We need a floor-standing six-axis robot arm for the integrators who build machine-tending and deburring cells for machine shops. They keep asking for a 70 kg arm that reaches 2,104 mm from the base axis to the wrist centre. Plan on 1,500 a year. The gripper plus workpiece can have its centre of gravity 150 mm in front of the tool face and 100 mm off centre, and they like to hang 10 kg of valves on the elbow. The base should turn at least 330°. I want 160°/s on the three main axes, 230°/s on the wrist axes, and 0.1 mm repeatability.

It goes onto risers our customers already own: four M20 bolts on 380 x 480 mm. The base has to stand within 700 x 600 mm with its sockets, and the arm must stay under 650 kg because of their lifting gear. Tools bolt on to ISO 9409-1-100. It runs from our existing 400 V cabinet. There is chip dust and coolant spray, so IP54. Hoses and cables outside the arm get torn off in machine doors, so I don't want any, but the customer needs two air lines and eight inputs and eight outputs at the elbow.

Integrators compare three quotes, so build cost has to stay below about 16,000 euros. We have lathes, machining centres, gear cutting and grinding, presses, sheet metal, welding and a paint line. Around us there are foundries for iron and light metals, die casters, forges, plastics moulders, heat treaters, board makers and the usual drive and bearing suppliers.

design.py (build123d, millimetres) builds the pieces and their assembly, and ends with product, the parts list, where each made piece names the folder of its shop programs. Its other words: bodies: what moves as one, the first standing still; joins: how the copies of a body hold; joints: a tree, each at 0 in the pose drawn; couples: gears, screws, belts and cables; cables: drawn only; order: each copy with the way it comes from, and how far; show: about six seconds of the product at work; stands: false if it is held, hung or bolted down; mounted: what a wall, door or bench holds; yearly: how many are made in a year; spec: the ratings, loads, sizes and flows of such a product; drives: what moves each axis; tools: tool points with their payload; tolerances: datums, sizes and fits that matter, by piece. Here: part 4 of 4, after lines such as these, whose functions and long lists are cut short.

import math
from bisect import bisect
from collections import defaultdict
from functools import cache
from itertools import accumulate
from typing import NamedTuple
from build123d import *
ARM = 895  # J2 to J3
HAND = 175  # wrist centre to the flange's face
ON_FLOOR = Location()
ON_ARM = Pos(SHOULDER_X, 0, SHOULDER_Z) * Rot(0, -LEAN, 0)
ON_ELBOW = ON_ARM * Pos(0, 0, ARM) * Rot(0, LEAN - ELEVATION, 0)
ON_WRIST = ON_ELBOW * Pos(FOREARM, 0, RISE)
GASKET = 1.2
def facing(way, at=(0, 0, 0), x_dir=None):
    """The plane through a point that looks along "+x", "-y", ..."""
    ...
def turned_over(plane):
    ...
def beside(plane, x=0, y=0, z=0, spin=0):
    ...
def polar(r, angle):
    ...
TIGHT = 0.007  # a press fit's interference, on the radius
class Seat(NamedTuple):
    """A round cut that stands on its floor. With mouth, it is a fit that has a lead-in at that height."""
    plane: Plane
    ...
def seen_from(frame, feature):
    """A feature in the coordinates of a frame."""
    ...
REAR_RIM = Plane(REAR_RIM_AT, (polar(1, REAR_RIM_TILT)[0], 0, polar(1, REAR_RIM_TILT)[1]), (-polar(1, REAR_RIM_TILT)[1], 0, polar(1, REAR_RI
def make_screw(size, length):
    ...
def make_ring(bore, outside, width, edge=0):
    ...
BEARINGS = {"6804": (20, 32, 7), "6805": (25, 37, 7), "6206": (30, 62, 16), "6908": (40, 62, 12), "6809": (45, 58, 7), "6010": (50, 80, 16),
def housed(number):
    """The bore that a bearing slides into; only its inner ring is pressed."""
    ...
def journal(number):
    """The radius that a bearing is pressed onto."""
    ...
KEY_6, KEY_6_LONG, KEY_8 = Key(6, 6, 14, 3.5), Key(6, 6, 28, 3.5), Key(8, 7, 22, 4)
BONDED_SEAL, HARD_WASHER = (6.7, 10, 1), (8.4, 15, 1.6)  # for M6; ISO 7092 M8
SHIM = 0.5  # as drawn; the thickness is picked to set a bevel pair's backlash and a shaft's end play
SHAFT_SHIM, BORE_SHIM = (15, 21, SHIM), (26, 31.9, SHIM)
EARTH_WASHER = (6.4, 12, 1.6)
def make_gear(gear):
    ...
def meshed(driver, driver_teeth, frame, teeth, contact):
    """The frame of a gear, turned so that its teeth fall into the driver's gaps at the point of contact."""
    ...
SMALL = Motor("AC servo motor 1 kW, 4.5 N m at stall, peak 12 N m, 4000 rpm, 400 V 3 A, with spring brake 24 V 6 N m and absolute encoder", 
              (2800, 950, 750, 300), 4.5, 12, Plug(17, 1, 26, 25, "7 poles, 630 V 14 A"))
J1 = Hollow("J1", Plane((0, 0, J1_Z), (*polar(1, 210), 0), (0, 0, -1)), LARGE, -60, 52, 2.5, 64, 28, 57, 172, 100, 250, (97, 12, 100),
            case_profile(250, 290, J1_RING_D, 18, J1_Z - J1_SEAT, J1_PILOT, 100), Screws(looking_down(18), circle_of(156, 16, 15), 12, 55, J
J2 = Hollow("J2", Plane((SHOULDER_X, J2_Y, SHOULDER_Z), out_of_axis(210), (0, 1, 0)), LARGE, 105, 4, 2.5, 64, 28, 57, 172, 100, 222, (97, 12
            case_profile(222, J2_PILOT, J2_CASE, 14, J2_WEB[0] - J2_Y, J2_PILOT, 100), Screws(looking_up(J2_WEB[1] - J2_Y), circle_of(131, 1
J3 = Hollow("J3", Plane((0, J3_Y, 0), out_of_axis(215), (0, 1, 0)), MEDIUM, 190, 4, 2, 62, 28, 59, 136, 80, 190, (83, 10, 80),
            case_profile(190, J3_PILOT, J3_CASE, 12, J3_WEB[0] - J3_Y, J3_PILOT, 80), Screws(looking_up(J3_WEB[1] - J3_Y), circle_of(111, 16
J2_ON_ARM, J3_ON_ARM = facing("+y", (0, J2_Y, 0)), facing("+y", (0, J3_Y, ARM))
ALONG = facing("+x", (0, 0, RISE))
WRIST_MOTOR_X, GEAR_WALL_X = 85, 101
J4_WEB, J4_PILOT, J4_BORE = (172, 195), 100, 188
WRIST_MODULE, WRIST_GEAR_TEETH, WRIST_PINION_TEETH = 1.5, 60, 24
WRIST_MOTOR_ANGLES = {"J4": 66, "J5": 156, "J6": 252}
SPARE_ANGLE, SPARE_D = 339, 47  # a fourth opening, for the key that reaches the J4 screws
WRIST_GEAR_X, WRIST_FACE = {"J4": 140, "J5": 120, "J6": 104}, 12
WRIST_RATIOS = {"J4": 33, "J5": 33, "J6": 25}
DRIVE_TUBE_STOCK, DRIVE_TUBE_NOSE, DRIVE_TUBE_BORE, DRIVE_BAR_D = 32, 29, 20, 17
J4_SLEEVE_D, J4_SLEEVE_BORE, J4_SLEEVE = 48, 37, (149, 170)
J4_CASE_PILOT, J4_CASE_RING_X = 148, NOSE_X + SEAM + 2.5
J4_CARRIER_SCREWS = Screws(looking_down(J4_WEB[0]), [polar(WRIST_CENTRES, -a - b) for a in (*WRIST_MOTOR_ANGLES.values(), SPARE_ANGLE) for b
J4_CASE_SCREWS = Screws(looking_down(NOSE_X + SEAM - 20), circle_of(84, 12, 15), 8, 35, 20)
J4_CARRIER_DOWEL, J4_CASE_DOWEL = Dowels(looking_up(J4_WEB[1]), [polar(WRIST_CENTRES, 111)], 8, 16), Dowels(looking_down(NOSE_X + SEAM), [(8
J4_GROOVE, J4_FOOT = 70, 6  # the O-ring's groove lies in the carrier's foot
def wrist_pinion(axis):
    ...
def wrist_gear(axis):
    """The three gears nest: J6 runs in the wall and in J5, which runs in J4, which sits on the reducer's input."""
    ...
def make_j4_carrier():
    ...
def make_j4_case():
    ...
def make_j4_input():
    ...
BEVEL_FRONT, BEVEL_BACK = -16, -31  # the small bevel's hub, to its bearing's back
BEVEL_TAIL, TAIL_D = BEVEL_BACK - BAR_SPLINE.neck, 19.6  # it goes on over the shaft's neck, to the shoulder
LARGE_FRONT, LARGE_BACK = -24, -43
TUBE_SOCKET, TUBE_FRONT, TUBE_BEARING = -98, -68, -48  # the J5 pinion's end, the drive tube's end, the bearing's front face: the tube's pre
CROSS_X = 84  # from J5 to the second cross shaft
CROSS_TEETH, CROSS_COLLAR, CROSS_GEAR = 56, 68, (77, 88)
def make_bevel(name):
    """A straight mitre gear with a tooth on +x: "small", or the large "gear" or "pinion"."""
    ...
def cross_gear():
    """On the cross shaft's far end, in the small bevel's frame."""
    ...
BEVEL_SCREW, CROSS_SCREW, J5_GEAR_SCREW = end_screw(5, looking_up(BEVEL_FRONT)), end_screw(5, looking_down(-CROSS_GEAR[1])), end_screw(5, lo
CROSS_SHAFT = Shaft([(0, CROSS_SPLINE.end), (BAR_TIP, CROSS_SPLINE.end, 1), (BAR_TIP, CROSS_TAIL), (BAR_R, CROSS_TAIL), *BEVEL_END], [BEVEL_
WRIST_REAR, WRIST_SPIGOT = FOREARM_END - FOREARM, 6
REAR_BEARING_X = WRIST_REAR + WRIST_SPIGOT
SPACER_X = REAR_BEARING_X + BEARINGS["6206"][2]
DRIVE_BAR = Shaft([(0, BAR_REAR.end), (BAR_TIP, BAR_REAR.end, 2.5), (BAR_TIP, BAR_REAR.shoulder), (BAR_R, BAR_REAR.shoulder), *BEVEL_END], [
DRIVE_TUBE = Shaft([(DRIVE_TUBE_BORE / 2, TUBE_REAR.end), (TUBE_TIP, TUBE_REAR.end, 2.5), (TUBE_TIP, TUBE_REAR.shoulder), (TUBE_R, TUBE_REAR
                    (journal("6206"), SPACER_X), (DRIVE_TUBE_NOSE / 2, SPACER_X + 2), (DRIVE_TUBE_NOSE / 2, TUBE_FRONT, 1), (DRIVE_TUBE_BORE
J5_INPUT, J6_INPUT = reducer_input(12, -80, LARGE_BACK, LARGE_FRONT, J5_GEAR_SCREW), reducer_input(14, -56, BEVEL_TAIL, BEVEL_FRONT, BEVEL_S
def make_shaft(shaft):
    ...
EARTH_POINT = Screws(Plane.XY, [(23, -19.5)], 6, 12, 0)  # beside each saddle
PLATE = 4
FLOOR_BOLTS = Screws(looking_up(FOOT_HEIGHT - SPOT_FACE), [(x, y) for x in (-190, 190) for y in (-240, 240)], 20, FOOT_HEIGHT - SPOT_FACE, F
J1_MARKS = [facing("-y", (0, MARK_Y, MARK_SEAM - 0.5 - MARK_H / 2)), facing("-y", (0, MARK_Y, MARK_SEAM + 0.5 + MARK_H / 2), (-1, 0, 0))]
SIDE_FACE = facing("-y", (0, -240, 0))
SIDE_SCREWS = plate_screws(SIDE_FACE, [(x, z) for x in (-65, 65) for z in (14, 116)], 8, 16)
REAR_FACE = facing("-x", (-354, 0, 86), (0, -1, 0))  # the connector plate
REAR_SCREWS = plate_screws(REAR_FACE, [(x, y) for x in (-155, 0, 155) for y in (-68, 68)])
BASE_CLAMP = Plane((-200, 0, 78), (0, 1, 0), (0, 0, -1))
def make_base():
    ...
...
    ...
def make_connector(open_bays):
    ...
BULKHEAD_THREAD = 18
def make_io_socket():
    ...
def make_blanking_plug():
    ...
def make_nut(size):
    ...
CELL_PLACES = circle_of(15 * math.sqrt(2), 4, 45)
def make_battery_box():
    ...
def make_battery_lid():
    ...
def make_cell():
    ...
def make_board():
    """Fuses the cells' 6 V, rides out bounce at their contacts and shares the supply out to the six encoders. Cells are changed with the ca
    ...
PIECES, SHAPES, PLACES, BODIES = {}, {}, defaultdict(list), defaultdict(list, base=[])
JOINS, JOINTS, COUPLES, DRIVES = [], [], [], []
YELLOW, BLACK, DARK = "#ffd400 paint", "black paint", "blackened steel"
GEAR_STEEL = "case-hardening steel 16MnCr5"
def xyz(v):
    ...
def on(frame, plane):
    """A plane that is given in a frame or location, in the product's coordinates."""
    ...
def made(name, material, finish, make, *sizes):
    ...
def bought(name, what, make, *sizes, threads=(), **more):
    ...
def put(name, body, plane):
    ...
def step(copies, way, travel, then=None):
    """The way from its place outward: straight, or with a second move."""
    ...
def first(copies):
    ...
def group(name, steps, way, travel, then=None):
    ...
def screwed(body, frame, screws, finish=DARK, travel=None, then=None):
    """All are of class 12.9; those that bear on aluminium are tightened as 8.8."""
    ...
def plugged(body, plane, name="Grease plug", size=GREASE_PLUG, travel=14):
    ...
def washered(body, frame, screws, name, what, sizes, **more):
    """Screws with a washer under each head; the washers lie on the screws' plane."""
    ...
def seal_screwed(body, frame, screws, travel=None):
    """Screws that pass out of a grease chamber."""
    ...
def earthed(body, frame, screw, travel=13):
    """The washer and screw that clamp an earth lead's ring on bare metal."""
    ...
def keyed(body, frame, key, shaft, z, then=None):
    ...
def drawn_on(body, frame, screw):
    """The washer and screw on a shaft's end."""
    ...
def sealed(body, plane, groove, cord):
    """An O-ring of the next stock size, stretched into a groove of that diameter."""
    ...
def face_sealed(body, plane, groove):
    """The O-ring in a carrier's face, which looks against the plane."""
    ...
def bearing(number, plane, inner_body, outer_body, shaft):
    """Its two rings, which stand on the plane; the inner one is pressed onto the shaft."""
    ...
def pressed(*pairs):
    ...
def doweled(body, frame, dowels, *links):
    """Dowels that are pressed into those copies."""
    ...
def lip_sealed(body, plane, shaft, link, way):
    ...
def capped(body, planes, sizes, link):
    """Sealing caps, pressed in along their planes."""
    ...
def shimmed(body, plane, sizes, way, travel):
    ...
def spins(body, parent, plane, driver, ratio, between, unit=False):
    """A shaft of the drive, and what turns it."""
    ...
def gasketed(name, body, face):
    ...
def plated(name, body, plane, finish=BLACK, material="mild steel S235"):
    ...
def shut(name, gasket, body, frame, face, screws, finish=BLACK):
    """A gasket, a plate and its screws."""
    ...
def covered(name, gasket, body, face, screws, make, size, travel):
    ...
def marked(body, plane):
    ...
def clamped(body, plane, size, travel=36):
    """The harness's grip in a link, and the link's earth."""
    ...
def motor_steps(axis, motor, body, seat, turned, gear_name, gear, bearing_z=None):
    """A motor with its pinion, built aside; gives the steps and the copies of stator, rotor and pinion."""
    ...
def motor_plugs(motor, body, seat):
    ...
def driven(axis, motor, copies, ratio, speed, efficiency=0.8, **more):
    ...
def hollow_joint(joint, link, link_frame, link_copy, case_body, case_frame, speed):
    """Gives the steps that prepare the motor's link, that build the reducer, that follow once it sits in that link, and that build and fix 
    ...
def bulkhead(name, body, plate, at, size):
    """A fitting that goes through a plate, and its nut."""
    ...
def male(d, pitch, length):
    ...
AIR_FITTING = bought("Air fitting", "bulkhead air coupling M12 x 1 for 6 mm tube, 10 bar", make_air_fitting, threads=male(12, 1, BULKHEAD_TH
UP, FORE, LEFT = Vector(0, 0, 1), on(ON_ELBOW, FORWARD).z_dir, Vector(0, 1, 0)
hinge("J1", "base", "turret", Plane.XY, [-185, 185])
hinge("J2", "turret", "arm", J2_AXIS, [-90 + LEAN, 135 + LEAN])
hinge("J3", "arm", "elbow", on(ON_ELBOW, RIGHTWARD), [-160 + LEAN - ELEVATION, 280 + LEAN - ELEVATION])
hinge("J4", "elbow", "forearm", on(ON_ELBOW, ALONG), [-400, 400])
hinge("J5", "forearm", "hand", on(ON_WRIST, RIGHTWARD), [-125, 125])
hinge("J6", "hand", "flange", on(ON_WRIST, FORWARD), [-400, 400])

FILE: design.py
def connector_plate_steps():
    plate = REAR_FACE.offset(GASKET)
    out = plate.z_dir
    steps = [first(copy := plated("Connector plate", "base", plate))]
    posts = [put(bought("Standoff", f"STANDOFF M3x{STANDOFF[1]}", make_ring, 3, STANDOFF[0], STANDOFF[1], finish="zinc steel"), "base", turned_over(beside(plate, *p, PLATE))) for p in STANDOFFS]
    pressed(*[(post, copy) for post in posts])
    board = turned_over(beside(plate, *BOARD_AT, PLATE - STANDOFF[1]))
    steps += [step(posts, out, 10), step(put(made("Battery board", "FR4", "green plastic", make_board), "base", board), -out, 10), screwed("base", board, BOARD_SCREWS, "zinc steel")]
    for place, name, poles, bays, grams in zip(CONNECTORS, ("Power connector", "Signal connector"), ("snap-in frame with four free bays, 3 x 40 A, 16 x 10 A and earth, 400 V", "108 poles, 250 V 10 A"), (BAYS[:4], []), (440, 560)):
        steps += [step(put(bought(name, f"keyed bulkhead connector Han 24B, {poles}", make_connector, bays, material="aluminium A380", finish="grey paint", grams=grams), "base", on(plate, place)), out, 30), screwed("base", on(plate, place), CONNECTOR_SCREWS)]
    box = on(plate, BATTERY_BOX)
    steps += [step(put(bought("Battery box", "panel battery holder for 4 C cells in series, 6 V", make_battery_box, material="ABS", finish="black plastic", grams=90), "base", box), out, 55),
              step([put(bought("Cell", "alkaline cell C LR14 1.5 V", make_cell, material="steel", finish="nickel", grams=66), "base", beside(box, *p, 3 - CELL[1]) if k % 2 else turned_over(beside(box, *p, 3))) for k, p in enumerate(CELL_PLACES)], out, 55),
              step(put(bought("Battery lid", "lid with contacts for the battery holder", make_battery_lid, material="ABS", finish="black plastic", grams=35), "base", box), out, 10), screwed("base", box, BATTERY_SCREWS)]
    for at in AIR_INLETS:
        steps += bulkhead(AIR_FITTING, "base", plate, at, 12)
    nut = put(bought("Earth nut", "ISO4032 M6", make_nut, 6, finish="zinc steel"), "base", turned_over(beside(plate, *EARTH_SCREW.points[0])))
    steps += [*earthed("base", plate, EARTH_SCREW), step(nut, -out, 8)]
    for name, (poles, bays) in LEAD_MODULES.items():  # last, with the plate held before its window: they hang on their leads
        bought(name, f"keyed Han-Modular contact module, {poles}, 400 V", make_module, material="PC", finish="grey plastic", grams=30)
        modules = [put(name, "base", beside(on(plate, CONNECTORS[0]), x)) for x in bays]
        JOINS.extend([module, "Power connector-1", "snap"] for module in modules)
        steps.append(step(modules, -out, 42))
    return [gasketed("Connector", "base", REAR_FACE), *group("connector plate", steps, out, 70), screwed("base", ON_FLOOR, REAR_SCREWS)]


def turret_steps():
    """The base stands in a roll-over fixture, since the J1 carrier's screws and the base's saddle go in from below."""
    base, turret = put(made("Base", "cast iron", BLACK, make_base), "base", Plane.XY), put(made("Turret", "ductile iron", YELLOW, make_turret), "turret", Plane.XY)
    prepare, reducer, after, motor, fixed = hollow_joint(J1, "turret", ON_FLOOR, turret, "base", J1.frame, 180)
    steps = [first(base), doweled("base", J1.frame, J1.case_dowel(), base), *group("J1 reducer", reducer, UP, 60), screwed("base", J1.frame, J1.case_screws),
             *group("turret", [first(turret), plugged("turret", TAP_WAY, "Access plug", 12), *prepare], UP, 70), *after, *group("J1 motor", motor, UP, 104, Vector(0, -320, 100)), *fixed]
    prepare, reducer, after, motor, fixed = hollow_joint(J2, "turret", ON_FLOOR, turret, "arm", on(ON_ARM, J2_ON_ARM), 180)
    return steps + [*prepare, *group("J2 reducer", reducer, LEFT, 80), *after, *group("J2 motor", motor, -LEFT, 260), *fixed, plugged("turret", TURRET_PLUG)]


def bevelled(body, frame, outer_body=None):
    """A small bevel on a shaft's end, and with outer_body the bearing on its hub: its copy, the bearing's rings, and the steps that fix it."""
    bevel = put(made("Small bevel", GEAR_STEEL, "steel", make_bevel, "small"), body, frame)
    rings = bearing("6804", frame.offset(BEVEL_BACK), body, outer_body, bevel) if outer_body else None
    slide = group(f"{body} bevel", [first(bevel), step(rings, -frame.z_dir, 20)], frame.z_dir, 25) if rings else [step(bevel, frame.z_dir, 25)]
    return bevel, rings, [*slide, *drawn_on(body, frame, BEVEL_SCREW)]


def cross_shaft(body, frame, housing_body):
    """A cross shaft between its bearings; gives the steps before and after it is in its housing, its bevel and its spur gear."""
    shaft, out = put(made("Cross shaft", "alloy steel 42CrMo4", "steel", make_shaft, CROSS_SHAFT), body, frame), frame.z_dir
    (bevel, _, fixed), gear = bevelled(body, frame, housing_body), put(made("Cross gear", GEAR_STEEL, "steel", make_gear, cross_gear()), body, frame)
    far = bearing("6804", frame.offset(-CROSS_COLLAR - 7), body, housing_body, gear)
    before = [shimmed(housing_body, frame.offset(-NEAR_FLOOR), BORE_SHIM, out, 90), *group(body, [first(shaft), *fixed], out, 150)]
    after = [shimmed(housing_body, frame.offset(-FAR_FLOOR - SHIM), BORE_SHIM, -out, 35), *group(f"{body} gear", [first(gear), step(far, out, 20)], -out, 40), *drawn_on(body, frame, CROSS_SCREW)]
    return before, after, bevel, gear


WRIST = Plane(ON_WRIST)
TUBE_FRAME, BAR_FRAME = on(WRIST, facing("+x", x_dir=(0, -1, 0))), on(WRIST, FORWARD)


def wrist_steps():
    """The wrist with both drive shafts, which is plugged into the forearm as one."""
    right, left, fore = on(WRIST, RIGHTWARD), on(WRIST, LEFTWARD), on(WRIST, FORWARD)
    half_pitch = 180 / CROSS_TEETH
    outer_frame, input_frame = beside(right, CROSS_X, spin=half_pitch), beside(on(WRIST, facing("-x", (CROSS_X, 0, 0), (0, -1, 0))), spin=-half_pitch)
    wrist, tilt, case = [put(made(name, material, YELLOW, make), body, WRIST) for name, material, make, body in (
        ("Wrist body", "ductile iron", make_wrist_body, "forearm"), ("Tilt housing", "aluminium A356", make_tilt_housing, "hand"), ("Gear case", "aluminium A356", make_gear_case, "hand"))]

    inner_before, inner_after, inner_bevel, inner_gear = cross_shaft("inner cross shaft", right, "forearm")
    tube, pinion_ = put(made("Drive tube", "steel C45", "steel", make_shaft, DRIVE_TUBE), "drive tube", TUBE_FRAME), put(made("J5 bevel pinion", GEAR_STEEL, "steel", make_bevel, "pinion"), "drive tube", TUBE_FRAME)
    front, rear = bearing("6908", fore.offset(TUBE_BEARING - BEARINGS["6908"][2]), "drive tube", "forearm", pinion_), bearing("6206", fore.offset(REAR_BEARING_X), "drive tube", "forearm", tube)
    bar = put(made("Drive bar", "alloy steel 42CrMo4", "steel", make_shaft, DRIVE_BAR), "drive bar", BAR_FRAME)
    bar_bevel, pilot, fixed = bevelled("drive bar", BAR_FRAME, "drive tube")
    pressed((pinion_, tube))
    JOINS.append([pilot[1], pinion_, "glue"])  # retaining compound: this ring turns under its load, and holds the bar endwise
    spacer = put(made("Bearing spacer", "mild steel S235", "steel", make_spacer), "forearm", fore.offset(SPACER_X))
    shafts = [first(tube), step(rear, FORE, 150), step(spacer, FORE, 130), *group("bevel pinion", [first(pinion_), step(front, -FORE, 55)], FORE, 45), *group("drive bar", [first(bar), *fixed], FORE, 950)]
    ring = put(bought("Seal ring", "hardened and ground inner ring {:g} x {:g} x {:g}".format(*SEAL_RING), make_ring, *SEAL_RING, material="bearing steel 100Cr6", finish="steel"), "forearm", left.offset(SEAL_RING_Y))
    pressed((ring, wrist))
    dowels = [doweled("hand", WRIST, pins, tilt) for pins in (J5_CASE_DOWEL, J6_CASE_DOWEL)]
    steps = [first(wrist), step(ring, LEFT, 20), doweled("forearm", WRIST, J5_CARRIER_DOWELS, wrist), *inner_before, *group("drive shafts", shafts, -FORE, 200), *group("tilt housing", [first(tilt), *dowels], -LEFT, 140)]

    what = f"cycloidal reducer with main bearings and lip seals, {TILT_D} mm, ratio {WRIST_RATIOS['J5']}"
    j5 = [put(bought(f"J5 reducer {part}", what, *make, threads=tapped, grams=grams, material="steel", finish=DARK), body, plane) for part, make, tapped, grams, body, plane in (
        ("case", [make_j5_case], seen_from(RIGHTWARD, J5_CAP_SCREWS.tapped()).threads(), 2400, "hand", right), ("carrier", [make_j5_carrier], [], 2300, "forearm", right),
        ("input", [make_shaft, J5_INPUT], J5_INPUT.ends[0].threads(), 200, "J5 input", left))]
    j5_gear = put(made("J5 bevel gear", GEAR_STEEL, "steel", make_bevel, "gear"), "J5 input", left)
    steps += [*group("J5 reducer", [first(j5), sealed("forearm", right.offset(J5_RING_Z), WRIST_CAVITY - 2.4, 1.5), shimmed("J5 input", left.offset(LARGE_BACK - SHIM), SHAFT_SHIM, LEFT, 25), step(j5_gear, LEFT, 25),
                                    *drawn_on("J5 input", left, J5_GEAR_SCREW)], -LEFT, 70), *seal_screwed("forearm", WRIST, J5_CARRIER_SCREWS, 60), screwed("hand", WRIST, J5_CASE_SCREWS),
              *group("J5 cap", [first(put(made("J5 cap", "aluminium 6061-T6", BLACK, make_j5_cap), "hand", right)), sealed("hand", right.offset(J5_CAP_RING_Z), J5_CASE_BORE - 2.4, 1.5)], -LEFT, 15),
              screwed("hand", WRIST, J5_CAP_SCREWS), plugged("hand", right.offset(J5_CAP_TOP - J5_CAP_WELL[1] + 1))]

    outer_before, outer_after, outer_bevel, outer_gear = cross_shaft("outer cross shaft", outer_frame, "hand")
    fitted = [first(case), sealed("hand", on(WRIST, GEAR_CASE_GROOVE.plane.offset(1)), GEAR_CASE_GROOVE.island[2], 1.5), lip_sealed("hand", left.offset(CASE_SEAL_Y), SEAL_RING[1], case, -LEFT), *outer_before, *outer_after]
    steps += [*group("gear case", fitted, LEFT, 70), step(bearing("6809", left.offset(JOURNAL[1]), "forearm", "hand", wrist), LEFT, 30), screwed("hand", WRIST, CASE_SCREWS),
              *inner_after, *shut("Gear case lid", "Lid", "hand", WRIST, LID_FACE, LID_SCREWS, YELLOW), *[plugged("hand", on(WRIST, port.plane).offset(1)) for port in CASE_PORTS]]
    # Screwed down where the 6809 has put it, and shut against chips, the case is now drilled and reamed with the tilt housing (the last step of both pieces), and pinned.
    steps.append(doweled("hand", WRIST, CASE_DOWELS, tilt, case))

    what = f"cycloidal reducer with main bearings and lip seals, {J6_BODY} mm, ratio {WRIST_RATIOS['J6']}"
    j6 = [put(bought(f"J6 reducer {part}", what, *make, threads=tapped, grams=grams, material="steel", finish=DARK), body, plane) for part, make, tapped, grams, body, plane in (
        ("case", [make_j6_case], J6_PLUG_HOLE.threads(), 2400, "hand", fore), ("output", [make_j6_output], seen_from(FORWARD, FLANGE_SCREWS.tapped()).threads(), 1500, "flange", fore),
        ("input", [make_shaft, J6_INPUT], J6_INPUT.ends[0].threads(), 110, "J6 input", input_frame))]
    j6_bevel, _, fixed = bevelled("J6 input", input_frame)
    flange = put(made("Tool flange", "steel C45", DARK, make_tool_flange), "flange", fore)
    steps += [*group("J6 reducer", [first(j6), sealed("hand", fore.offset(TILT_FRONT + J6_RING_DEPTH / 2), *J6_RING), shimmed("J6 input", input_frame.offset(BEVEL_TAIL - SHIM), SHAFT_SHIM, -FORE, 30), *fixed], FORE, 30),
              screwed("hand", WRIST, J6_SCREWS), plugged("hand", on(fore, J6_PLUG).offset(2)), *[plugged("hand", on(WRIST, port)) for port in TILT_PORTS], plugged("forearm", on(WRIST, WRIST_PORT.plane)),
              sealed("forearm", fore.offset(WRIST_REAR + WRIST_RING_DEPTH / 2), *WRIST_RING), *group("tool flange", [first(flange), doweled("flange", fore, FLANGE_DOWELS, flange)], FORE, 15), screwed("flange", WRIST, FLANGE_SCREWS)]

    spins("J5 input", "forearm", left, "J5", WRIST_RATIOS["J5"], [j5[2], j5[0]], True)
    spins("drive tube", "forearm", fore, "J5 input", -1, [pinion_, j5_gear])
    spins("J6 input", "hand", input_frame, "J6", WRIST_RATIOS["J6"], [j6[2], j6[1]], True)
    spins("outer cross shaft", "hand", outer_frame, "J6 input", -1, [outer_bevel, j6_bevel])
    spins("inner cross shaft", "forearm", right, "outer cross shaft", -1, [inner_gear, outer_gear])
    spins("drive bar", "forearm", fore, "inner cross shaft", -1, [bar_bevel, inner_bevel])
    return steps


def elbow_steps():
    """The whole upper arm, which is built on a bench."""
    frame = Plane(ON_ELBOW)
    along, elbow = on(frame, ALONG), put(made("Elbow housing", "aluminium A356", YELLOW, make_elbow), "elbow", frame)
    prepare, reducer, after, motor, fixed = hollow_joint(J3, "elbow", frame, elbow, "arm", on(ON_ARM, J3_ON_ARM), 180)
    steps = [first(elbow), *prepare, *group("J3 reducer", reducer, LEFT, 90), *after, *group("J3 motor", motor, -LEFT, 290), *fixed]

    turned = {"J4": along, "J5": beside(along, spin=180), "J6": along}
    bodies = {"J4": "J4 input", "J5": "drive tube", "J6": "drive bar"}
    gears = {axis: put(made(f"{axis} gear", GEAR_STEEL, "steel", make_gear, wrist_gear(axis)), bodies[axis], turned[axis]) for axis in bodies}
    rear, middle = [bearing("6805", along.offset(x), "drive bar", outer_body, gears["J6"]) for x, outer_body in ((GEAR_WALL_X - 7, "elbow"), (WRIST_GEAR_X["J5"], "drive tube"))]
    front = bearing("6809", along.offset(WRIST_GEAR_X["J4"]), "drive tube", "J4 input", gears["J5"])
    # Slow-curing retaining compound: these two rings turn under a standing load. Each gear slides on with no force through the balls, and the compound sets once the J4 reducer is screwed home.
    JOINS.extend([[middle[1], gears["J5"], "glue"], [front[1], gears["J4"], "glue"]])
    steps += [*group("J6 gear", [first(gears["J6"]), step(rear, -FORE, 10), step(middle, FORE, 10)], FORE, 180), *group("J5 gear", [first(gears["J5"]), step(front, FORE, 10)], FORE, 180),
              doweled("elbow", along, J4_CARRIER_DOWEL, elbow) | {"travel": 80}]

    what = f"hollow cycloidal reducer with main bearings and lip seals, 184 mm, ratio {WRIST_RATIOS['J4']}"
    j4 = [put(bought(f"J4 reducer {part}", what, make, threads=tapped, grams=grams, material="steel", finish=DARK), body, along) for part, make, tapped, grams, body in (
        ("case", make_j4_case, [], 3300, "forearm"), ("carrier", make_j4_carrier, J4_CARRIER_SCREWS.tapped().threads(), 5200, "elbow"), ("input", make_j4_input, [], 700, "J4 input"))]
    forearm = put(made("Forearm", "aluminium A356", YELLOW, make_forearm), "forearm", along)
    shell = group("forearm casting", [first(forearm), doweled("forearm", along, J4_CASE_DOWEL, forearm), doweled("forearm", along, WRIST_DOWEL, forearm)], FORE, 15)
    washers, lifted = washered("elbow", along, J4_CARRIER_SCREWS, "Hard washer M8", "hardened washer ISO 7092 300 HV {:g} x {:g} x {:g}".format(*HARD_WASHER), HARD_WASHER, material="steel")
    steps += [*group("forearm", [first(j4), face_sealed("elbow", along.offset(J4_WEB[1]), J4_GROOVE), keyed("J4 input", along, KEY_6, J4_SLEEVE_D, sum(J4_SLEEVE) / 2), step(gears["J4"], -FORE, 30),
                                 sealed("forearm", along.offset(J4_CASE_RING_X), J4_CASE_PILOT - 2.4, 1.5), *shell, screwed("forearm", along, J4_CASE_SCREWS), plugged("forearm", on(along, FOREARM_PLUG))], FORE, 130),
              washers, screwed("elbow", along, lifted), capped("elbow", [on(frame, SPARE_SEAT)], (SPARE_D, 7), elbow), plugged("elbow", on(frame, J4_OUTLET.plane))]
    pressed((gears["J4"], j4[2]))
    spins("J4 input", "elbow", along, "J4", WRIST_RATIOS["J4"], [j4[2], j4[0]], True)
    steps += group("wrist", wrist_steps(), FORE, 800)
    steps += [screwed("forearm", WRIST, WRIST_SCREWS._replace(points=[p for p in WRIST_SCREWS.points if p[1] * side > 0]), travel=40, then=WRIST.z_dir * (80 * side)) for side in (1, -1)]

    for axis, speed, more in (("J6", 370, {"with": "J5"}), ("J5", 260, {"with": "J4"}), ("J4", 260, {})):
        seat = on(frame, WRIST_SEATS[axis])
        contact = along.from_local_coords(polar(WRIST_MODULE * WRIST_GEAR_TEETH / 2, WRIST_MOTOR_ANGLES[axis]))
        motor, copies = motor_steps(axis, SMALL, "elbow", seat, meshed(turned[axis], WRIST_GEAR_TEETH, seat, WRIST_PINION_TEETH, contact), f"{axis} pinion", wrist_pinion(axis))
        steps += [*group(f"{axis} motor", motor, -FORE, 72, on(frame, REAR_RIM).z_dir * 260), screwed("elbow", seat, SMALL.screws()), *motor_plugs(SMALL, "elbow", seat)]
        spins(f"{axis} rotor", "elbow", seat, bodies[axis], -WRIST_GEAR_TEETH / WRIST_PINION_TEETH, [copies[2], gears[axis]])
        driven(axis, SMALL, copies, WRIST_RATIOS[axis] * WRIST_GEAR_TEETH / WRIST_PINION_TEETH, speed, **more)
    return steps + [plugged("elbow", on(frame, J4_PLUG)), screwed("elbow", frame, J3_SEAL_BOLT), *marked("elbow", on(frame, J3_MARK))]


def panel_steps():
    face = on(ON_ELBOW, PANEL_FACE)
    plate = face.offset(GASKET)
    socket = bought("IO socket", "round socket M20 x 1.5 with cap, 24 poles, 24 V 2 A", make_io_socket, threads=male(20, 1.5, BULKHEAD_THREAD), material="zinc", finish="white plastic", grams=45)
    blank = bought("Blanking plug", "blanking plug M12 x 1", make_blanking_plug, threads=male(12, 1, 12), material="PA6", finish="black plastic", grams=2)
    steps = [first(plated("Service panel", "elbow", plate)), *bulkhead(socket, "elbow", plate, IO_SOCKET, 20), *bulkhead(blank, "elbow", plate, SPARE_SOCKET, 12)]
    for at in AIR_OUTLETS:
        steps += bulkhead(AIR_FITTING, "elbow", plate, at, 12)
    return [gasketed("Panel", "elbow", face), *group("service panel", steps, face.z_dir, 25), screwed("elbow", ON_ELBOW, PANEL_SCREWS)]

def robot_steps():
    """The J1 and J2 power leads go down through J1 first. The other cores then come up from the base one by one, the largest plug first."""
    steps = turret_steps()
    arm = put(made("Lower arm", "ductile iron", YELLOW, make_arm), "arm", Plane(ON_ARM))
    dowels = [doweled("arm", on(ON_ARM, hub.frame), hub.joint.case_dowel(), arm) | {"travel": 90} for hub in (SHOULDER_HUB, ELBOW_HUB)]
    steps += [*group("lower arm", [first(arm), *dowels], LEFT, 110), screwed("arm", on(ON_ARM, J2_ON_ARM), J2.case_screws),
              *group("upper arm", elbow_steps(), -LEFT, 110), screwed("arm", on(ON_ARM, J3_ON_ARM), J3.case_screws),
              *clamped("base", BASE_CLAMP, "Large"), *clamped("turret", TURRET_CLAMP, "Large", 60), *clamped("arm", on(ON_ARM, ARM_CLAMP), "Small"), *clamped("elbow", on(ON_ELBOW, ELBOW_CLAMP), "Small", 230),
              *connector_plate_steps(), *panel_steps(),
              *shut("Side plate", "Side", "base", ON_FLOOR, SIDE_FACE, SIDE_SCREWS), *shut("Access cover", "Access", "arm", ON_ARM, ACCESS_FACE, ACCESS_SCREWS, YELLOW)]
    for name, hub in (("Shoulder cap", SHOULDER_HUB), ("Elbow cap", ELBOW_HUB)):
        steps += covered(name, name, "arm", on(ON_ARM, hub.cap_face()), hub.cap_screws(), make_cap, hub, 40)
    for name, body, frame, cover, travel in (("Turret", "turret", ON_FLOOR, TURRET_COVER, 220), ("Rear", "elbow", ON_ELBOW, REAR_COVER, 130), ("Oval", "elbow", ON_ELBOW, OVAL_COVER, 20)):
        steps += covered(f"{name} cover", name, body, on(frame, cover.plane), cover.screws(), make_cover, cover, travel)
    anchor = bought("Floor bolt", "floor anchor bolt M20, drawn as far as the floor", make_screw, FLOOR_BOLTS.size, FLOOR_BOLTS.length, material="steel", finish=DARK)
    return steps + [*marked("base", J1_MARKS[0]), *marked("turret", J1_MARKS[1]), step([put(anchor, "base", beside(FLOOR_BOLTS.plane, *p)) for p in FLOOR_BOLTS.points], UP, 190)]


ORDER = robot_steps()


def placed(name):
    make, sizes = SHAPES[name]
    shape = make(*sizes)
    return [place * shape for place in PLACES[name]]


# ---------------------------------------------------------------- the harness
# The cores are torsion cable for 360 degrees a metre, laid untwisted at the middle of each axis's range. J1 has 1 m between its saddles for 185 degrees each way, J2 0.9 m for 113, J3 0.8 m for 220.
CORES = {"J1 power": 11, "J2 power": 11, "J3 power": 9, "J4 power": 7, "J5 power": 7, "J6 power": 7, **{f"J{k} encoder": 6 for k in range(1, 7)}, "signals": 8, "air 1": 6, "air 2": 6, "earth": 4}
# Each core's place across the bundle: all sixteen as far as the turret's saddle, and twelve from there on.
LOWER_LAY = dict(zip(CORES, [(-11.5, -7.5), (12, -6.5), (11.5, 8.5), (0.5, 3), (-9, 3.5), (1.5, -4.5), (-3, -10.5), (4.5, -10.5), (3.5, 9), (-14.5, 7.5), (-15, 0.5), (-4.5, -2), (-3.5, 9.5), (8.5, 1.5), (15, 1.5), (-9.5, 11.5)]))
UPPER_LAY = dict(zip([core for core in CORES if core[:2] not in ("J1", "J2")], [(8.5, 6), (-2, -1), (-10.5, 0.5), (2, -7), (4.5, -0.5), (-9, 7.5), (-10.5, -6), (-4.5, -7.5), (0, 6.5), (9, -7.5), (11, -1.5), (-5.5, 3.5)]))
# Where each power core leaves the back of its connector. J1's and J2's end between their two modules, without the tails
POWER_LAY = {"J1 power": (sum(BAYS[:2]) / 2, 0), "J2 power": (sum(BAYS[2:4]) / 2, 0), "J3 power": (BAYS[4], 0), "J4 power": (BAYS[5], 9), "J5 power": (BAYS[5], 0), "J6 power": (BAYS[5], -9)}
FRAMES = {"base": ON_FLOOR, "turret": ON_FLOOR, "arm": ON_ARM, "elbow": ON_ELBOW}
# The bundle's middle, from each saddle to the next: body, point, heading and the direction of its width. It lies in a loop in the base, and in a bow before J2 and before J3.
THROUGH_J1 = [("base", (-222, 0, 61), (1, 0, 0), (0, -1, 0)), ("base", (-180, 0, 61), (1, 0, 0), (0, -1, 0)), ("base", (-60, -65, 61), (0.7, -0.7, 0), (-0.7, -0.7, 0)), ("base", (60, -130, 61), (1, 0, 0), (0, -1, 0)),
              ("base", (125, -65, 61), (0, 1, 0), (1, 0, 0)), ("base", (56, 0, 61), (-1, 0, 0), (0, 1, 0)), ("base", (0, 0, 117), (0, 0, 1), (0, 1, 0)), ("turret", (0, 0, 296), (0, 0, 1), (0.28, 0.96, 0)),
              ("turret", (52, -15, 350), (0.96, -0.28, 0), (0.28, 0.96, 0)), ("turret", (84, -25, 350), (0.96, -0.28, 0), (0.28, 0.96, 0)), ("turret", (150, -47, 420), (0, 0, 1), (1, 0, 0)), ("turret", (150, -47, 448), (0, 0, 1), (1, 0, 0))]
THROUGH_J2 = [("turret", (156, -68, 522), (0, 0, 1), (1, 0, 0)), ("turret", (150, -25, 565), (0, 1, 0), (1, 0, 0)), ("arm", (0, 154, 0), (0, 1, 0), (0.92, 0, 0.38)), ("arm", (-16, 194, 39), (-0.38, 0, 0.92), (0.92, 0, 0.38)),
              ("arm", (-49, 173, 118), (-0.38, 0, 0.92), (0.92, 0, 0.38)), ("arm", (-68, 172, 165), (-0.42, 0, 0.91), (0.91, 0, 0.42)), ("arm", (-160, 172, 310), (0, 0, 1), (1, 0, 0)),
              ("arm", (-112, 173, 438), (0, 0, 1), (1, 0, 0)), ("arm", (-112, 173, 466), (0, 0, 1), (1, 0, 0))]
THROUGH_J3 = [("arm", (-170, 176, 590), (0, 0, 1), (1, 0, 0)), ("arm", (-68, 204, 745), (0.55, 0.1, 0.83), (0.83, 0, -0.55)), ("arm", (-41, 209, 796), (0.38, 0.05, 0.92), (0.92, 0, -0.38)),
              ("arm", (-14, 229, 861), (0.38, 0, 0.92), (0.92, 0, -0.38)), ("arm", (0, 192, ARM), (0, -1, 0), (0.92, 0, -0.38)),
              ("elbow", (0, 49, 0), (0, -1, 0), (0, 0, -1)), ("elbow", (44, 5, 0), (1, 0, 0), (0, 0, -1)), ("elbow", (72, 5, 0), (1, 0, 0), (0, 0, -1))]


def way_point(body, point, heading):
    plane = on(FRAMES[body], Plane(point, z_dir=heading))
    return [body, xyz(plane.origin), xyz(plane.z_dir)]


def in_bundle(core, stations):
    u, v = (LOWER_LAY if stations is THROUGH_J1 else UPPER_LAY)[core]
    return [way_point(body, Vector(point) + Vector(width).normalized() * u + Vector(heading).cross(Vector(width)).normalized() * v, heading) for body, point, heading, width in stations]


def into_plug(body, seat, motor, core):
    socket, plug = motor.sockets()["encoder" in core]
    plane = on(seat, socket)
    return way_point(body, plane.offset(plug.length).origin, -plane.z_dir)


def from_plate(x, y, depth):
    return way_point("base", REAR_FACE.from_local_coords((x, y, GASKET + PLATE - depth)), (1, 0, 0))


def onto_earth(body, clamp):
    x, y = EARTH_POINT.points[0]
    return way_point(body, clamp.from_local_coords((x, y - EARTH_WASHER[1] / 2, 3)), clamp.y_dir)


def off_earth(body, clamp):
    """A second ring under the same screw takes the earth on to the next link."""
    x, y = EARTH_POINT.points[0]
    return [way_point(body, clamp.from_local_coords((x + EARTH_WASHER[1] / 2, y, 3)), clamp.x_dir + clamp.z_dir * 0.3), way_point(body, clamp.from_local_coords((x + 25, y + 16, 16)), clamp.y_dir + clamp.z_dir * 0.2)]


def harness():
    """Every core, from the connector plate to its plug."""
    runs = {}
    for k, core in enumerate(CORES):
        if "air" in core:
            start = from_plate(*AIR_INLETS[k % 2 - 1], BULKHEAD_THREAD)
        elif core == "earth":
            start = from_plate(*EARTH_SCREW.points[0], EARTH_SCREW.length - EARTH_WASHER[2])
        else:
            x, y = POWER_LAY.get(core, (44 - 14 * (k - 6), 0))
            start = from_plate(CONNECTORS[0].origin.X + x, CONNECTORS[k >= 6].origin.Y + y, -INSERT_BACK)
        runs[core] = [start] + in_bundle(core, THROUGH_J1) + (in_bundle(core, THROUGH_J2 + THROUGH_J3) if core in UPPER_LAY else [])
    seats = {joint.name: on(joint.frame, joint.motor_frame()) for joint in (J1, J2, J3)}
    branches = {"J1 power": [((136, -106, 498), (0, -1, 0)), ((128, -160, 450), (-0.2, -0.2, -1)), ((70, -165, 402), (-1, -0.1, 0.1)), ((-14, -226, 432), (-0.7, -0.7, 0.5)), ((-72, -230, 474), (-0.8, 0.6, 0.5))],
                "J1 encoder": [((150, -88, 480), (0, -1, 0)), ((148, -120, 448), (0, -0.1, -1)), ((70, -145, 392), (-1, -0.1, 0)), ((-42, -172, 465), (-0.3, -0.1, 1)), ((-84, -170, 545), (-0.6, 0.6, 0.5))],
                "J2 power": [((176, -108, 520), (0, -0.6, 0.7)), ((152, -168, 626), (-0.3, -0.2, 1)), ((84, -164, 688), (-1, 0.1, 0.1))],
                "J2 encoder": [((160, -125, 500), (0, -0.8, 0.5)), ((125, -232, 585), (-0.5, -0.2, 0.8)), ((62, -234, 622), (-1, 0, 0))],
                "J3 power": [((116, -36, -5), (0, -1, 0)), ((74, -83, 10), (-1, 0, 0.1))], "J3 encoder": [((134, -50, 5), (0, -1, 0)), ((80, -157, 5), (-1, 0, -0.1))]}
    for core, points in branches.items():
        joint, body = {"J1": (J1, "turret"), "J2": (J2, "turret"), "J3": (J3, "elbow")}[core[:2]]
        runs[core] += [way_point(body, *point) for point in points] + [into_plug(body, seats[joint.name], joint.motor, core)]
    for k, core in enumerate(core for core in CORES if core[:2] in WRIST_SEATS):
        end = on(WRIST_SEATS[core[:2]], SMALL.sockets()["encoder" in core][0]).offset(SMALL.plug.length).origin
        y = -64 - 8 * k
        runs[core] += [way_point("elbow", (108 + 3 * k, y / 2, 8), (0, -1, 0)), way_point("elbow", (70, y, 22), (-1, 0, 0.3)), way_point("elbow", (-75, y, 40), (-1, 0.1, 0.2)),
                       way_point("elbow", (end.X - 30, end.Y - 5, end.Z - 30), (0, 0.3, 1)), into_plug("elbow", WRIST_SEATS[core[:2]], SMALL, core)]
    for core, at in (("signals", IO_SOCKET), ("air 1", AIR_OUTLETS[0]), ("air 2", AIR_OUTLETS[1])):
        runs[core].append(way_point("elbow", PANEL_FACE.from_local_coords((*at, GASKET + PLATE - BULKHEAD_THREAD)), (1, 0, 0)))
    back, earth = lambda point: [point[0], point[1], [-1, 0, 0]], runs.pop("earth")
    chain = [[earth[0], onto_earth("base", BASE_CLAMP)], [earth[0], *in_bundle("earth", THROUGH_J1)[:-2], onto_earth("turret", TURRET_CLAMP)],
             [*off_earth("turret", TURRET_CLAMP), *in_bundle("earth", THROUGH_J2)[:-2], onto_earth("arm", ARM_CLAMP)],
             [*off_earth("arm", ARM_CLAMP), *in_bundle("earth", THROUGH_J3), way_point("elbow", (106, -2, -2), (1, 0, 0)), way_point("elbow", (125, 8, 13), (0, 0.6, 0.8)), onto_earth("elbow", ELBOW_CLAMP)],
             [from_plate(CONNECTORS[0].origin.X - 49, CONNECTORS[0].origin.Y, -INSERT_BACK), [*from_plate(-60, -10, 76)[:2], [0, -0.85, -0.53]], back(earth[0])]]
    colours = {"air": "blue plastic", "power": "orange rubber", "earth": "green plastic"}
    cables = [{"d": CORES[core], "finish": next((colour for word, colour in colours.items() if word in core), "black rubber"), "through": run} for core, run in [*runs.items(), *[("earth", lead) for lead in chain]]]
    leads = [(from_plate(BATTERY_BOX.origin.X, 20, CELL[1]), (72, 24, 72), from_plate(BOARD_AT[0], BOARD_PLUGS, 18)), (from_plate(BOARD_AT[0], -BOARD_PLUGS, 18), (-5, -40, 52), from_plate(CONNECTORS[1].origin.X + 36, -38, 24))]
    return cables + [{"d": 3, "finish": "red plastic", "through": [start, [*from_plate(*turn)[:2], [0, 1, 0]], back(end)]} for start, turn, end in leads]


if __name__ == "__main__":
    assembly = Compound(children=[
        *placed("Base"),  # Base
        *placed("Turret"),  # Turret
        *placed("Large centre gear"),  # Large centre gear
        *placed("Large cable tube"),  # Large cable tube
        *placed("J1 pinion"),  # J1 pinion
        *placed("J2 pinion"),  # J2 pinion
        *placed("Lower arm"),  # Lower arm
        *placed("Elbow housing"),  # Elbow housing
        *placed("Medium centre gear"),  # Medium centre gear
        *placed("Medium cable tube"),  # Medium cable tube
        *placed("J3 pinion"),  # J3 pinion
        *placed("J4 gear"),  # J4 gear
        *placed("J5 gear"),  # J5 gear
        *placed("J6 gear"),  # J6 gear
        *placed("Forearm"),  # Forearm
        *placed("Wrist body"),  # Wrist body
        *placed("Tilt housing"),  # Tilt housing
        *placed("Gear case"),  # Gear case
        *placed("Cross shaft"),  # Cross shaft
        *placed("Small bevel"),  # Small bevel
        *placed("Cross gear"),  # Cross gear
        *placed("Drive tube"),  # Drive tube
        *placed("J5 bevel pinion"),  # J5 bevel pinion
        *placed("Drive bar"),  # Drive bar
        *placed("Bearing spacer"),  # Bearing spacer
        *placed("J5 bevel gear"),  # J5 bevel gear
        *placed("J5 cap"),  # J5 cap
        *placed("Lid gasket"),  # Lid gasket
        *placed("Gear case lid"),  # Gear case lid
        *placed("Tool flange"),  # Tool flange
        *placed("J6 pinion"),  # J6 pinion
        *placed("J5 pinion"),  # J5 pinion
        *placed("J4 pinion"),  # J4 pinion
        *placed("Zero plate"),  # Zero plate
        *placed("Harness clamp"),  # Harness clamp
        *placed("Connector plate"),  # Connector plate
        *placed("Battery board"),  # Battery board
        *placed("Connector gasket"),  # Connector gasket
        *placed("Service panel"),  # Service panel
        *placed("Panel gasket"),  # Panel gasket
        *placed("Side gasket"),  # Side gasket
        *placed("Side plate"),  # Side plate
        *placed("Access gasket"),  # Access gasket
        *placed("Access cover"),  # Access cover
        *placed("Shoulder cap gasket"),  # Shoulder cap gasket
        *placed("Shoulder cap"),  # Shoulder cap
        *placed("Elbow cap gasket"),  # Elbow cap gasket
        *placed("Elbow cap"),  # Elbow cap
        *placed("Turret gasket"),  # Turret gasket
        *placed("Turret cover"),  # Turret cover
        *placed("Rear gasket"),  # Rear gasket
        *placed("Rear cover"),  # Rear cover
        *placed("Oval gasket"),  # Oval gasket
        *placed("Oval cover"),  # Oval cover
        *placed("Washer M5"),  # Washer M5
        *placed("Washer M6"),  # Washer M6
        *placed("Access plug, thread sealant"),  # Access plug, thread sealant
        *placed("Air fitting"),  # Air fitting
        *placed("Battery box"),  # Battery box
        *placed("Battery lid"),  # Battery lid
        *placed("Bearing 6010 inner"),  # Bearing 6010 inner
        *placed("Bearing 6010 outer"),  # Bearing 6010 outer
        *placed("Bearing 6206 inner"),  # Bearing 6206 inner
        *placed("Bearing 6206 outer"),  # Bearing 6206 outer
        *placed("Bearing 6804 inner"),  # Bearing 6804 inner
        *placed("Bearing 6804 outer"),  # Bearing 6804 outer
        *placed("Bearing 6805 inner"),  # Bearing 6805 inner
        *placed("Bearing 6805 outer"),  # Bearing 6805 outer
        *placed("Bearing 6809 inner"),  # Bearing 6809 inner
        *placed("Bearing 6809 outer"),  # Bearing 6809 outer
        *placed("Bearing 6813 inner"),  # Bearing 6813 inner
        *placed("Bearing 6813 outer"),  # Bearing 6813 outer
        *placed("Bearing 6908 inner"),  # Bearing 6908 inner
        *placed("Bearing 6908 outer"),  # Bearing 6908 outer
        *placed("Blanking plug"),  # Blanking plug
        *placed("Bonded seal M6"),  # Bonded seal M6
        *placed("Cell"),  # Cell
        *placed("Dowel 10x20"),  # Dowel 10x20
        *placed("Dowel 6x12"),  # Dowel 6x12
        *placed("Dowel 6x20"),  # Dowel 6x20
        *placed("Dowel 8x16"),  # Dowel 8x16
        *placed("Earth nut"),  # Earth nut
        *placed("Earth washer"),  # Earth washer
        *placed("Encoder plug M12"),  # Encoder plug M12
        *placed("End cap 19x6"),  # End cap 19x6
        *placed("End cap 47x7"),  # End cap 47x7
        *placed("Floor bolt"),  # Floor bolt
        *placed("Grease plug, thread sealant"),  # Grease plug, thread sealant
        *placed("Hard washer M8"),  # Hard washer M8
        *placed("Hybrid module"),  # Hybrid module
        *placed("IO socket"),  # IO socket
        *placed("J1 reducer carrier"),  # J1 reducer carrier
        *placed("J1 reducer case"),  # J1 reducer case
        *placed("J1 reducer input"),  # J1 reducer input
        *placed("J2 reducer carrier"),  # J2 reducer carrier
        *placed("J2 reducer case"),  # J2 reducer case
        *placed("J2 reducer input"),  # J2 reducer input
        *placed("J3 reducer carrier"),  # J3 reducer carrier
        *placed("J3 reducer case"),  # J3 reducer case
        *placed("J3 reducer input"),  # J3 reducer input
        *placed("J4 reducer carrier"),  # J4 reducer carrier
        *placed("J4 reducer case"),  # J4 reducer case
        *placed("J4 reducer input"),  # J4 reducer input
        *placed("J5 reducer carrier"),  # J5 reducer carrier
        *placed("J5 reducer case"),  # J5 reducer case
        *placed("J5 reducer input"),  # J5 reducer input
        *placed("J6 reducer case"),  # J6 reducer case
        *placed("J6 reducer input"),  # J6 reducer input
        *placed("J6 reducer output"),  # J6 reducer output
        *placed("Key 6x6x14"),  # Key 6x6x14
        *placed("Key 6x6x28"),  # Key 6x6x28
        *placed("Key 8x7x22"),  # Key 8x7x22
        *placed("Large harness cushion"),  # Large harness cushion
        *placed("Large motor brake"),  # Large motor brake
        *placed("Large motor encoder"),  # Large motor encoder
        *placed("Large motor rotor"),  # Large motor rotor
        *placed("Large motor stator"),  # Large motor stator
        *placed("Medium motor brake"),  # Medium motor brake
        *placed("Medium motor encoder"),  # Medium motor encoder
        *placed("Medium motor rotor"),  # Medium motor rotor
        *placed("Medium motor stator"),  # Medium motor stator
        *placed("Motor plug M17"),  # Motor plug M17
        *placed("Motor plug M23"),  # Motor plug M23
        *placed("Motor plug M40"),  # Motor plug M40
        *placed("Nut M12"),  # Nut M12
        *placed("Nut M20"),  # Nut M20
        *placed("O-ring 108x1.5"),  # O-ring 108x1.5
        *placed("O-ring 140x2"),  # O-ring 140x2
        *placed("O-ring 145x1.5"),  # O-ring 145x1.5
        *placed("O-ring 180x2"),  # O-ring 180x2
        *placed("O-ring 211x2"),  # O-ring 211x2
        *placed("O-ring 41x1.5"),  # O-ring 41x1.5
        *placed("O-ring 47x1.5"),  # O-ring 47x1.5
        *placed("O-ring 49x1.5"),  # O-ring 49x1.5
        *placed("O-ring 52x1.5"),  # O-ring 52x1.5
        *placed("O-ring 55x1.5"),  # O-ring 55x1.5
        *placed("O-ring 65x2"),  # O-ring 65x2
        *placed("O-ring 76x2.5"),  # O-ring 76x2.5
        *placed("Phase module"),  # Phase module
        *placed("Power connector"),  # Power connector
        *placed("Screw M10x25"),  # Screw M10x25
        *placed("Screw M10x25, thread lock"),  # Screw M10x25, thread lock
        *placed("Screw M10x40"),  # Screw M10x40
        *placed("Screw M10x80"),  # Screw M10x80
        *placed("Screw M12x100"),  # Screw M12x100
        *placed("Screw M12x16, thread lock"),  # Screw M12x16, thread lock
        *placed("Screw M12x45"),  # Screw M12x45
        *placed("Screw M12x55"),  # Screw M12x55
        *placed("Screw M3x6, thread lock"),  # Screw M3x6, thread lock
        *placed("Screw M4x10"),  # Screw M4x10
        *placed("Screw M4x12"),  # Screw M4x12
        *placed("Screw M4x8"),  # Screw M4x8
        *placed("Screw M5x12"),  # Screw M5x12
        *placed("Screw M5x12, thread lock"),  # Screw M5x12, thread lock
        *placed("Screw M5x16, thread lock"),  # Screw M5x16, thread lock
        *placed("Screw M5x35"),  # Screw M5x35
        *placed("Screw M5x8, thread lock"),  # Screw M5x8, thread lock
        *placed("Screw M6x12, thread lock"),  # Screw M6x12, thread lock
        *placed("Screw M6x16, thread lock"),  # Screw M6x16, thread lock
        *placed("Screw M6x20"),  # Screw M6x20
        *placed("Screw M6x20, thread lock"),  # Screw M6x20, thread lock
        *placed("Screw M6x25"),  # Screw M6x25
        *placed("Screw M6x25, thread lock"),  # Screw M6x25, thread lock
        *placed("Screw M6x35"),  # Screw M6x35
        *placed("Screw M8x16, thread lock"),  # Screw M8x16, thread lock
        *placed("Screw M8x25"),  # Screw M8x25
        *placed("Screw M8x35"),  # Screw M8x35
        *placed("Screw M8x40"),  # Screw M8x40
        *placed("Seal ring"),  # Seal ring
        *placed("Shaft seal 50x62x7"),  # Shaft seal 50x62x7
        *placed("Shaft seal 52x62x7"),  # Shaft seal 52x62x7
        *placed("Shim 15x21"),  # Shim 15x21
        *placed("Shim 26x31.9"),  # Shim 26x31.9
        *placed("Signal connector"),  # Signal connector
        *placed("Small harness cushion"),  # Small harness cushion
        *placed("Small motor brake"),  # Small motor brake
        *placed("Small motor encoder"),  # Small motor encoder
        *placed("Small motor rotor"),  # Small motor rotor
        *placed("Small motor stator"),  # Small motor stator
        *placed("Standoff"),  # Standoff
        *placed("Tube bush"),  # Tube bush
        *placed("Washer M10"),  # Washer M10
    ])


def bearing_seats(cuts, *more):
    """All are bored, in the band of a G6 or G7 bore about the bearing's size."""
    return {"features": [{"at": xyz(cut.plane.offset(3).origin), "d": cut.d, "size": "JS7" if cut.d > 70 else "JS6"} for cut in cuts if isinstance(cut, Seat) and cut.d in map(housed, BEARINGS)] + list(more)}


JOURNAL_BAND = {"at": [0, JOURNAL[1], 0], "d": JOURNAL[0], "size": [-2 * TIGHT, 2 * TIGHT]}  # keeps the seal ring and the 6809 tight; the flange leaves a grinding wheel no room


product = {
    "name": "Six-axis industrial robot arm, 70 kg, 2,104 mm",
    "yearly": 1500,
    "pieces": PIECES,
    "bodies": dict(BODIES),
    "joins": JOINS,
    "joints": JOINTS,
    "couples": COUPLES,
    "drives": sorted(DRIVES, key=lambda drive: drive["joint"]),
    "tools": [{"on": "Tool flange-1", "at": xyz(WRIST.from_local_coords((HAND, 0, 0))), "payload_kg": 70}],
    # Rails, all from the cabinet through the two connectors in the base:
    #   motors    3 x 400 V from the six-axis amplifier, on the "power" cores, which are thin-walled ETFE robot cable:
    #             J1, J2    24 A, peak 60 A: 4 x 4 mm2, 75 A plugs, three 70 A contacts in each lead's own two modules of the power connector
    #             J3        10 A, peak 27 A: 4 x 1.5 mm2, a 30 A plug, its three 40 A contacts
    #             J4 to J6  3 A, peak 8 A: 4 x 0.5 mm2, 14 A plugs, nine of its sixteen 10 A contacts
    #   brakes    24 V DC, 1 A each, from the amplifier's brake outputs, on a pair in each "power" core; J1's and J2's end in their leads' modules, four feeds and two returns take six more 10 A contacts
    #             the stop circuit in the cabinet cuts motors and brakes on two channels
    #   encoders  5 V DC, 0.3 A each, and one serial pair to the axis card (the "encoder" cores)
    #   back-up   6 V DC, under 1 mA, from four C cells through the battery board to the signal connector, and on a pair in each "encoder" core
    #   earth     4 mm2 from the power connector to the connector plate's screw, and on to a screw in base, turret, lower arm and elbow; each motor has its own in its "power" core
    #   tool      24 V DC, 2 A, eight inputs and eight outputs to the socket on the elbow ("signals"); two air lines, 10 bar
    # The cabinet holds the fuses and watches the motors' temperatures. Their heat, some 250 W in the turret and 200 W in the elbow, leaves through the castings.
    "cables": harness(),
    "order": ORDER,
    "show": [{"move": {"J1": -50, "J2": 62, "J3": 8, "J5": -72}, "seconds": 1.4},
             {"move": {"J2": 20, "J3": 0, "J6": 90}, "seconds": 0.9},
             {"move": {"J1": 60, "J4": 90, "J5": 60, "J6": -180}, "seconds": 1.6},
             {"move": {"J2": 56, "J3": 14, "J4": 0, "J5": -80}, "seconds": 1.1},
             {"move": {"J1": 0, "J2": 0, "J3": 0, "J5": 0, "J6": 0}, "seconds": 1.3}],
    "stands": False,
    "mounted": ["Base-1", *[copy for copy in BODIES["base"] if copy.startswith("Floor bolt")]],
    "tolerances": {"Turret": bearing_seats(turret_cuts()), "Elbow housing": bearing_seats(elbow_cuts()), "Wrist body": bearing_seats(WRIST_BODY_CUTS, JOURNAL_BAND), "Gear case": bearing_seats(GEAR_CASE_CUTS),
                   "Drive tube": {"datums": [[journal("6206"), 0, REAR_BEARING_X + 8], [DRIVE_TUBE_STOCK / 2 - 0.5, 0, REAR_BEARING_X]], "features": [{"at": [0, 0, TUBE_FRONT - 20], "d": DRIVE_TUBE_NOSE, "size": "js7"}]},
                   "together": [["Tilt housing", "Gear case"]]},
    "spec": {"grams": 580000, "volts": 400, "ip": 54, "mates": [["Tool flange-1", "PCD 100"]]},
}
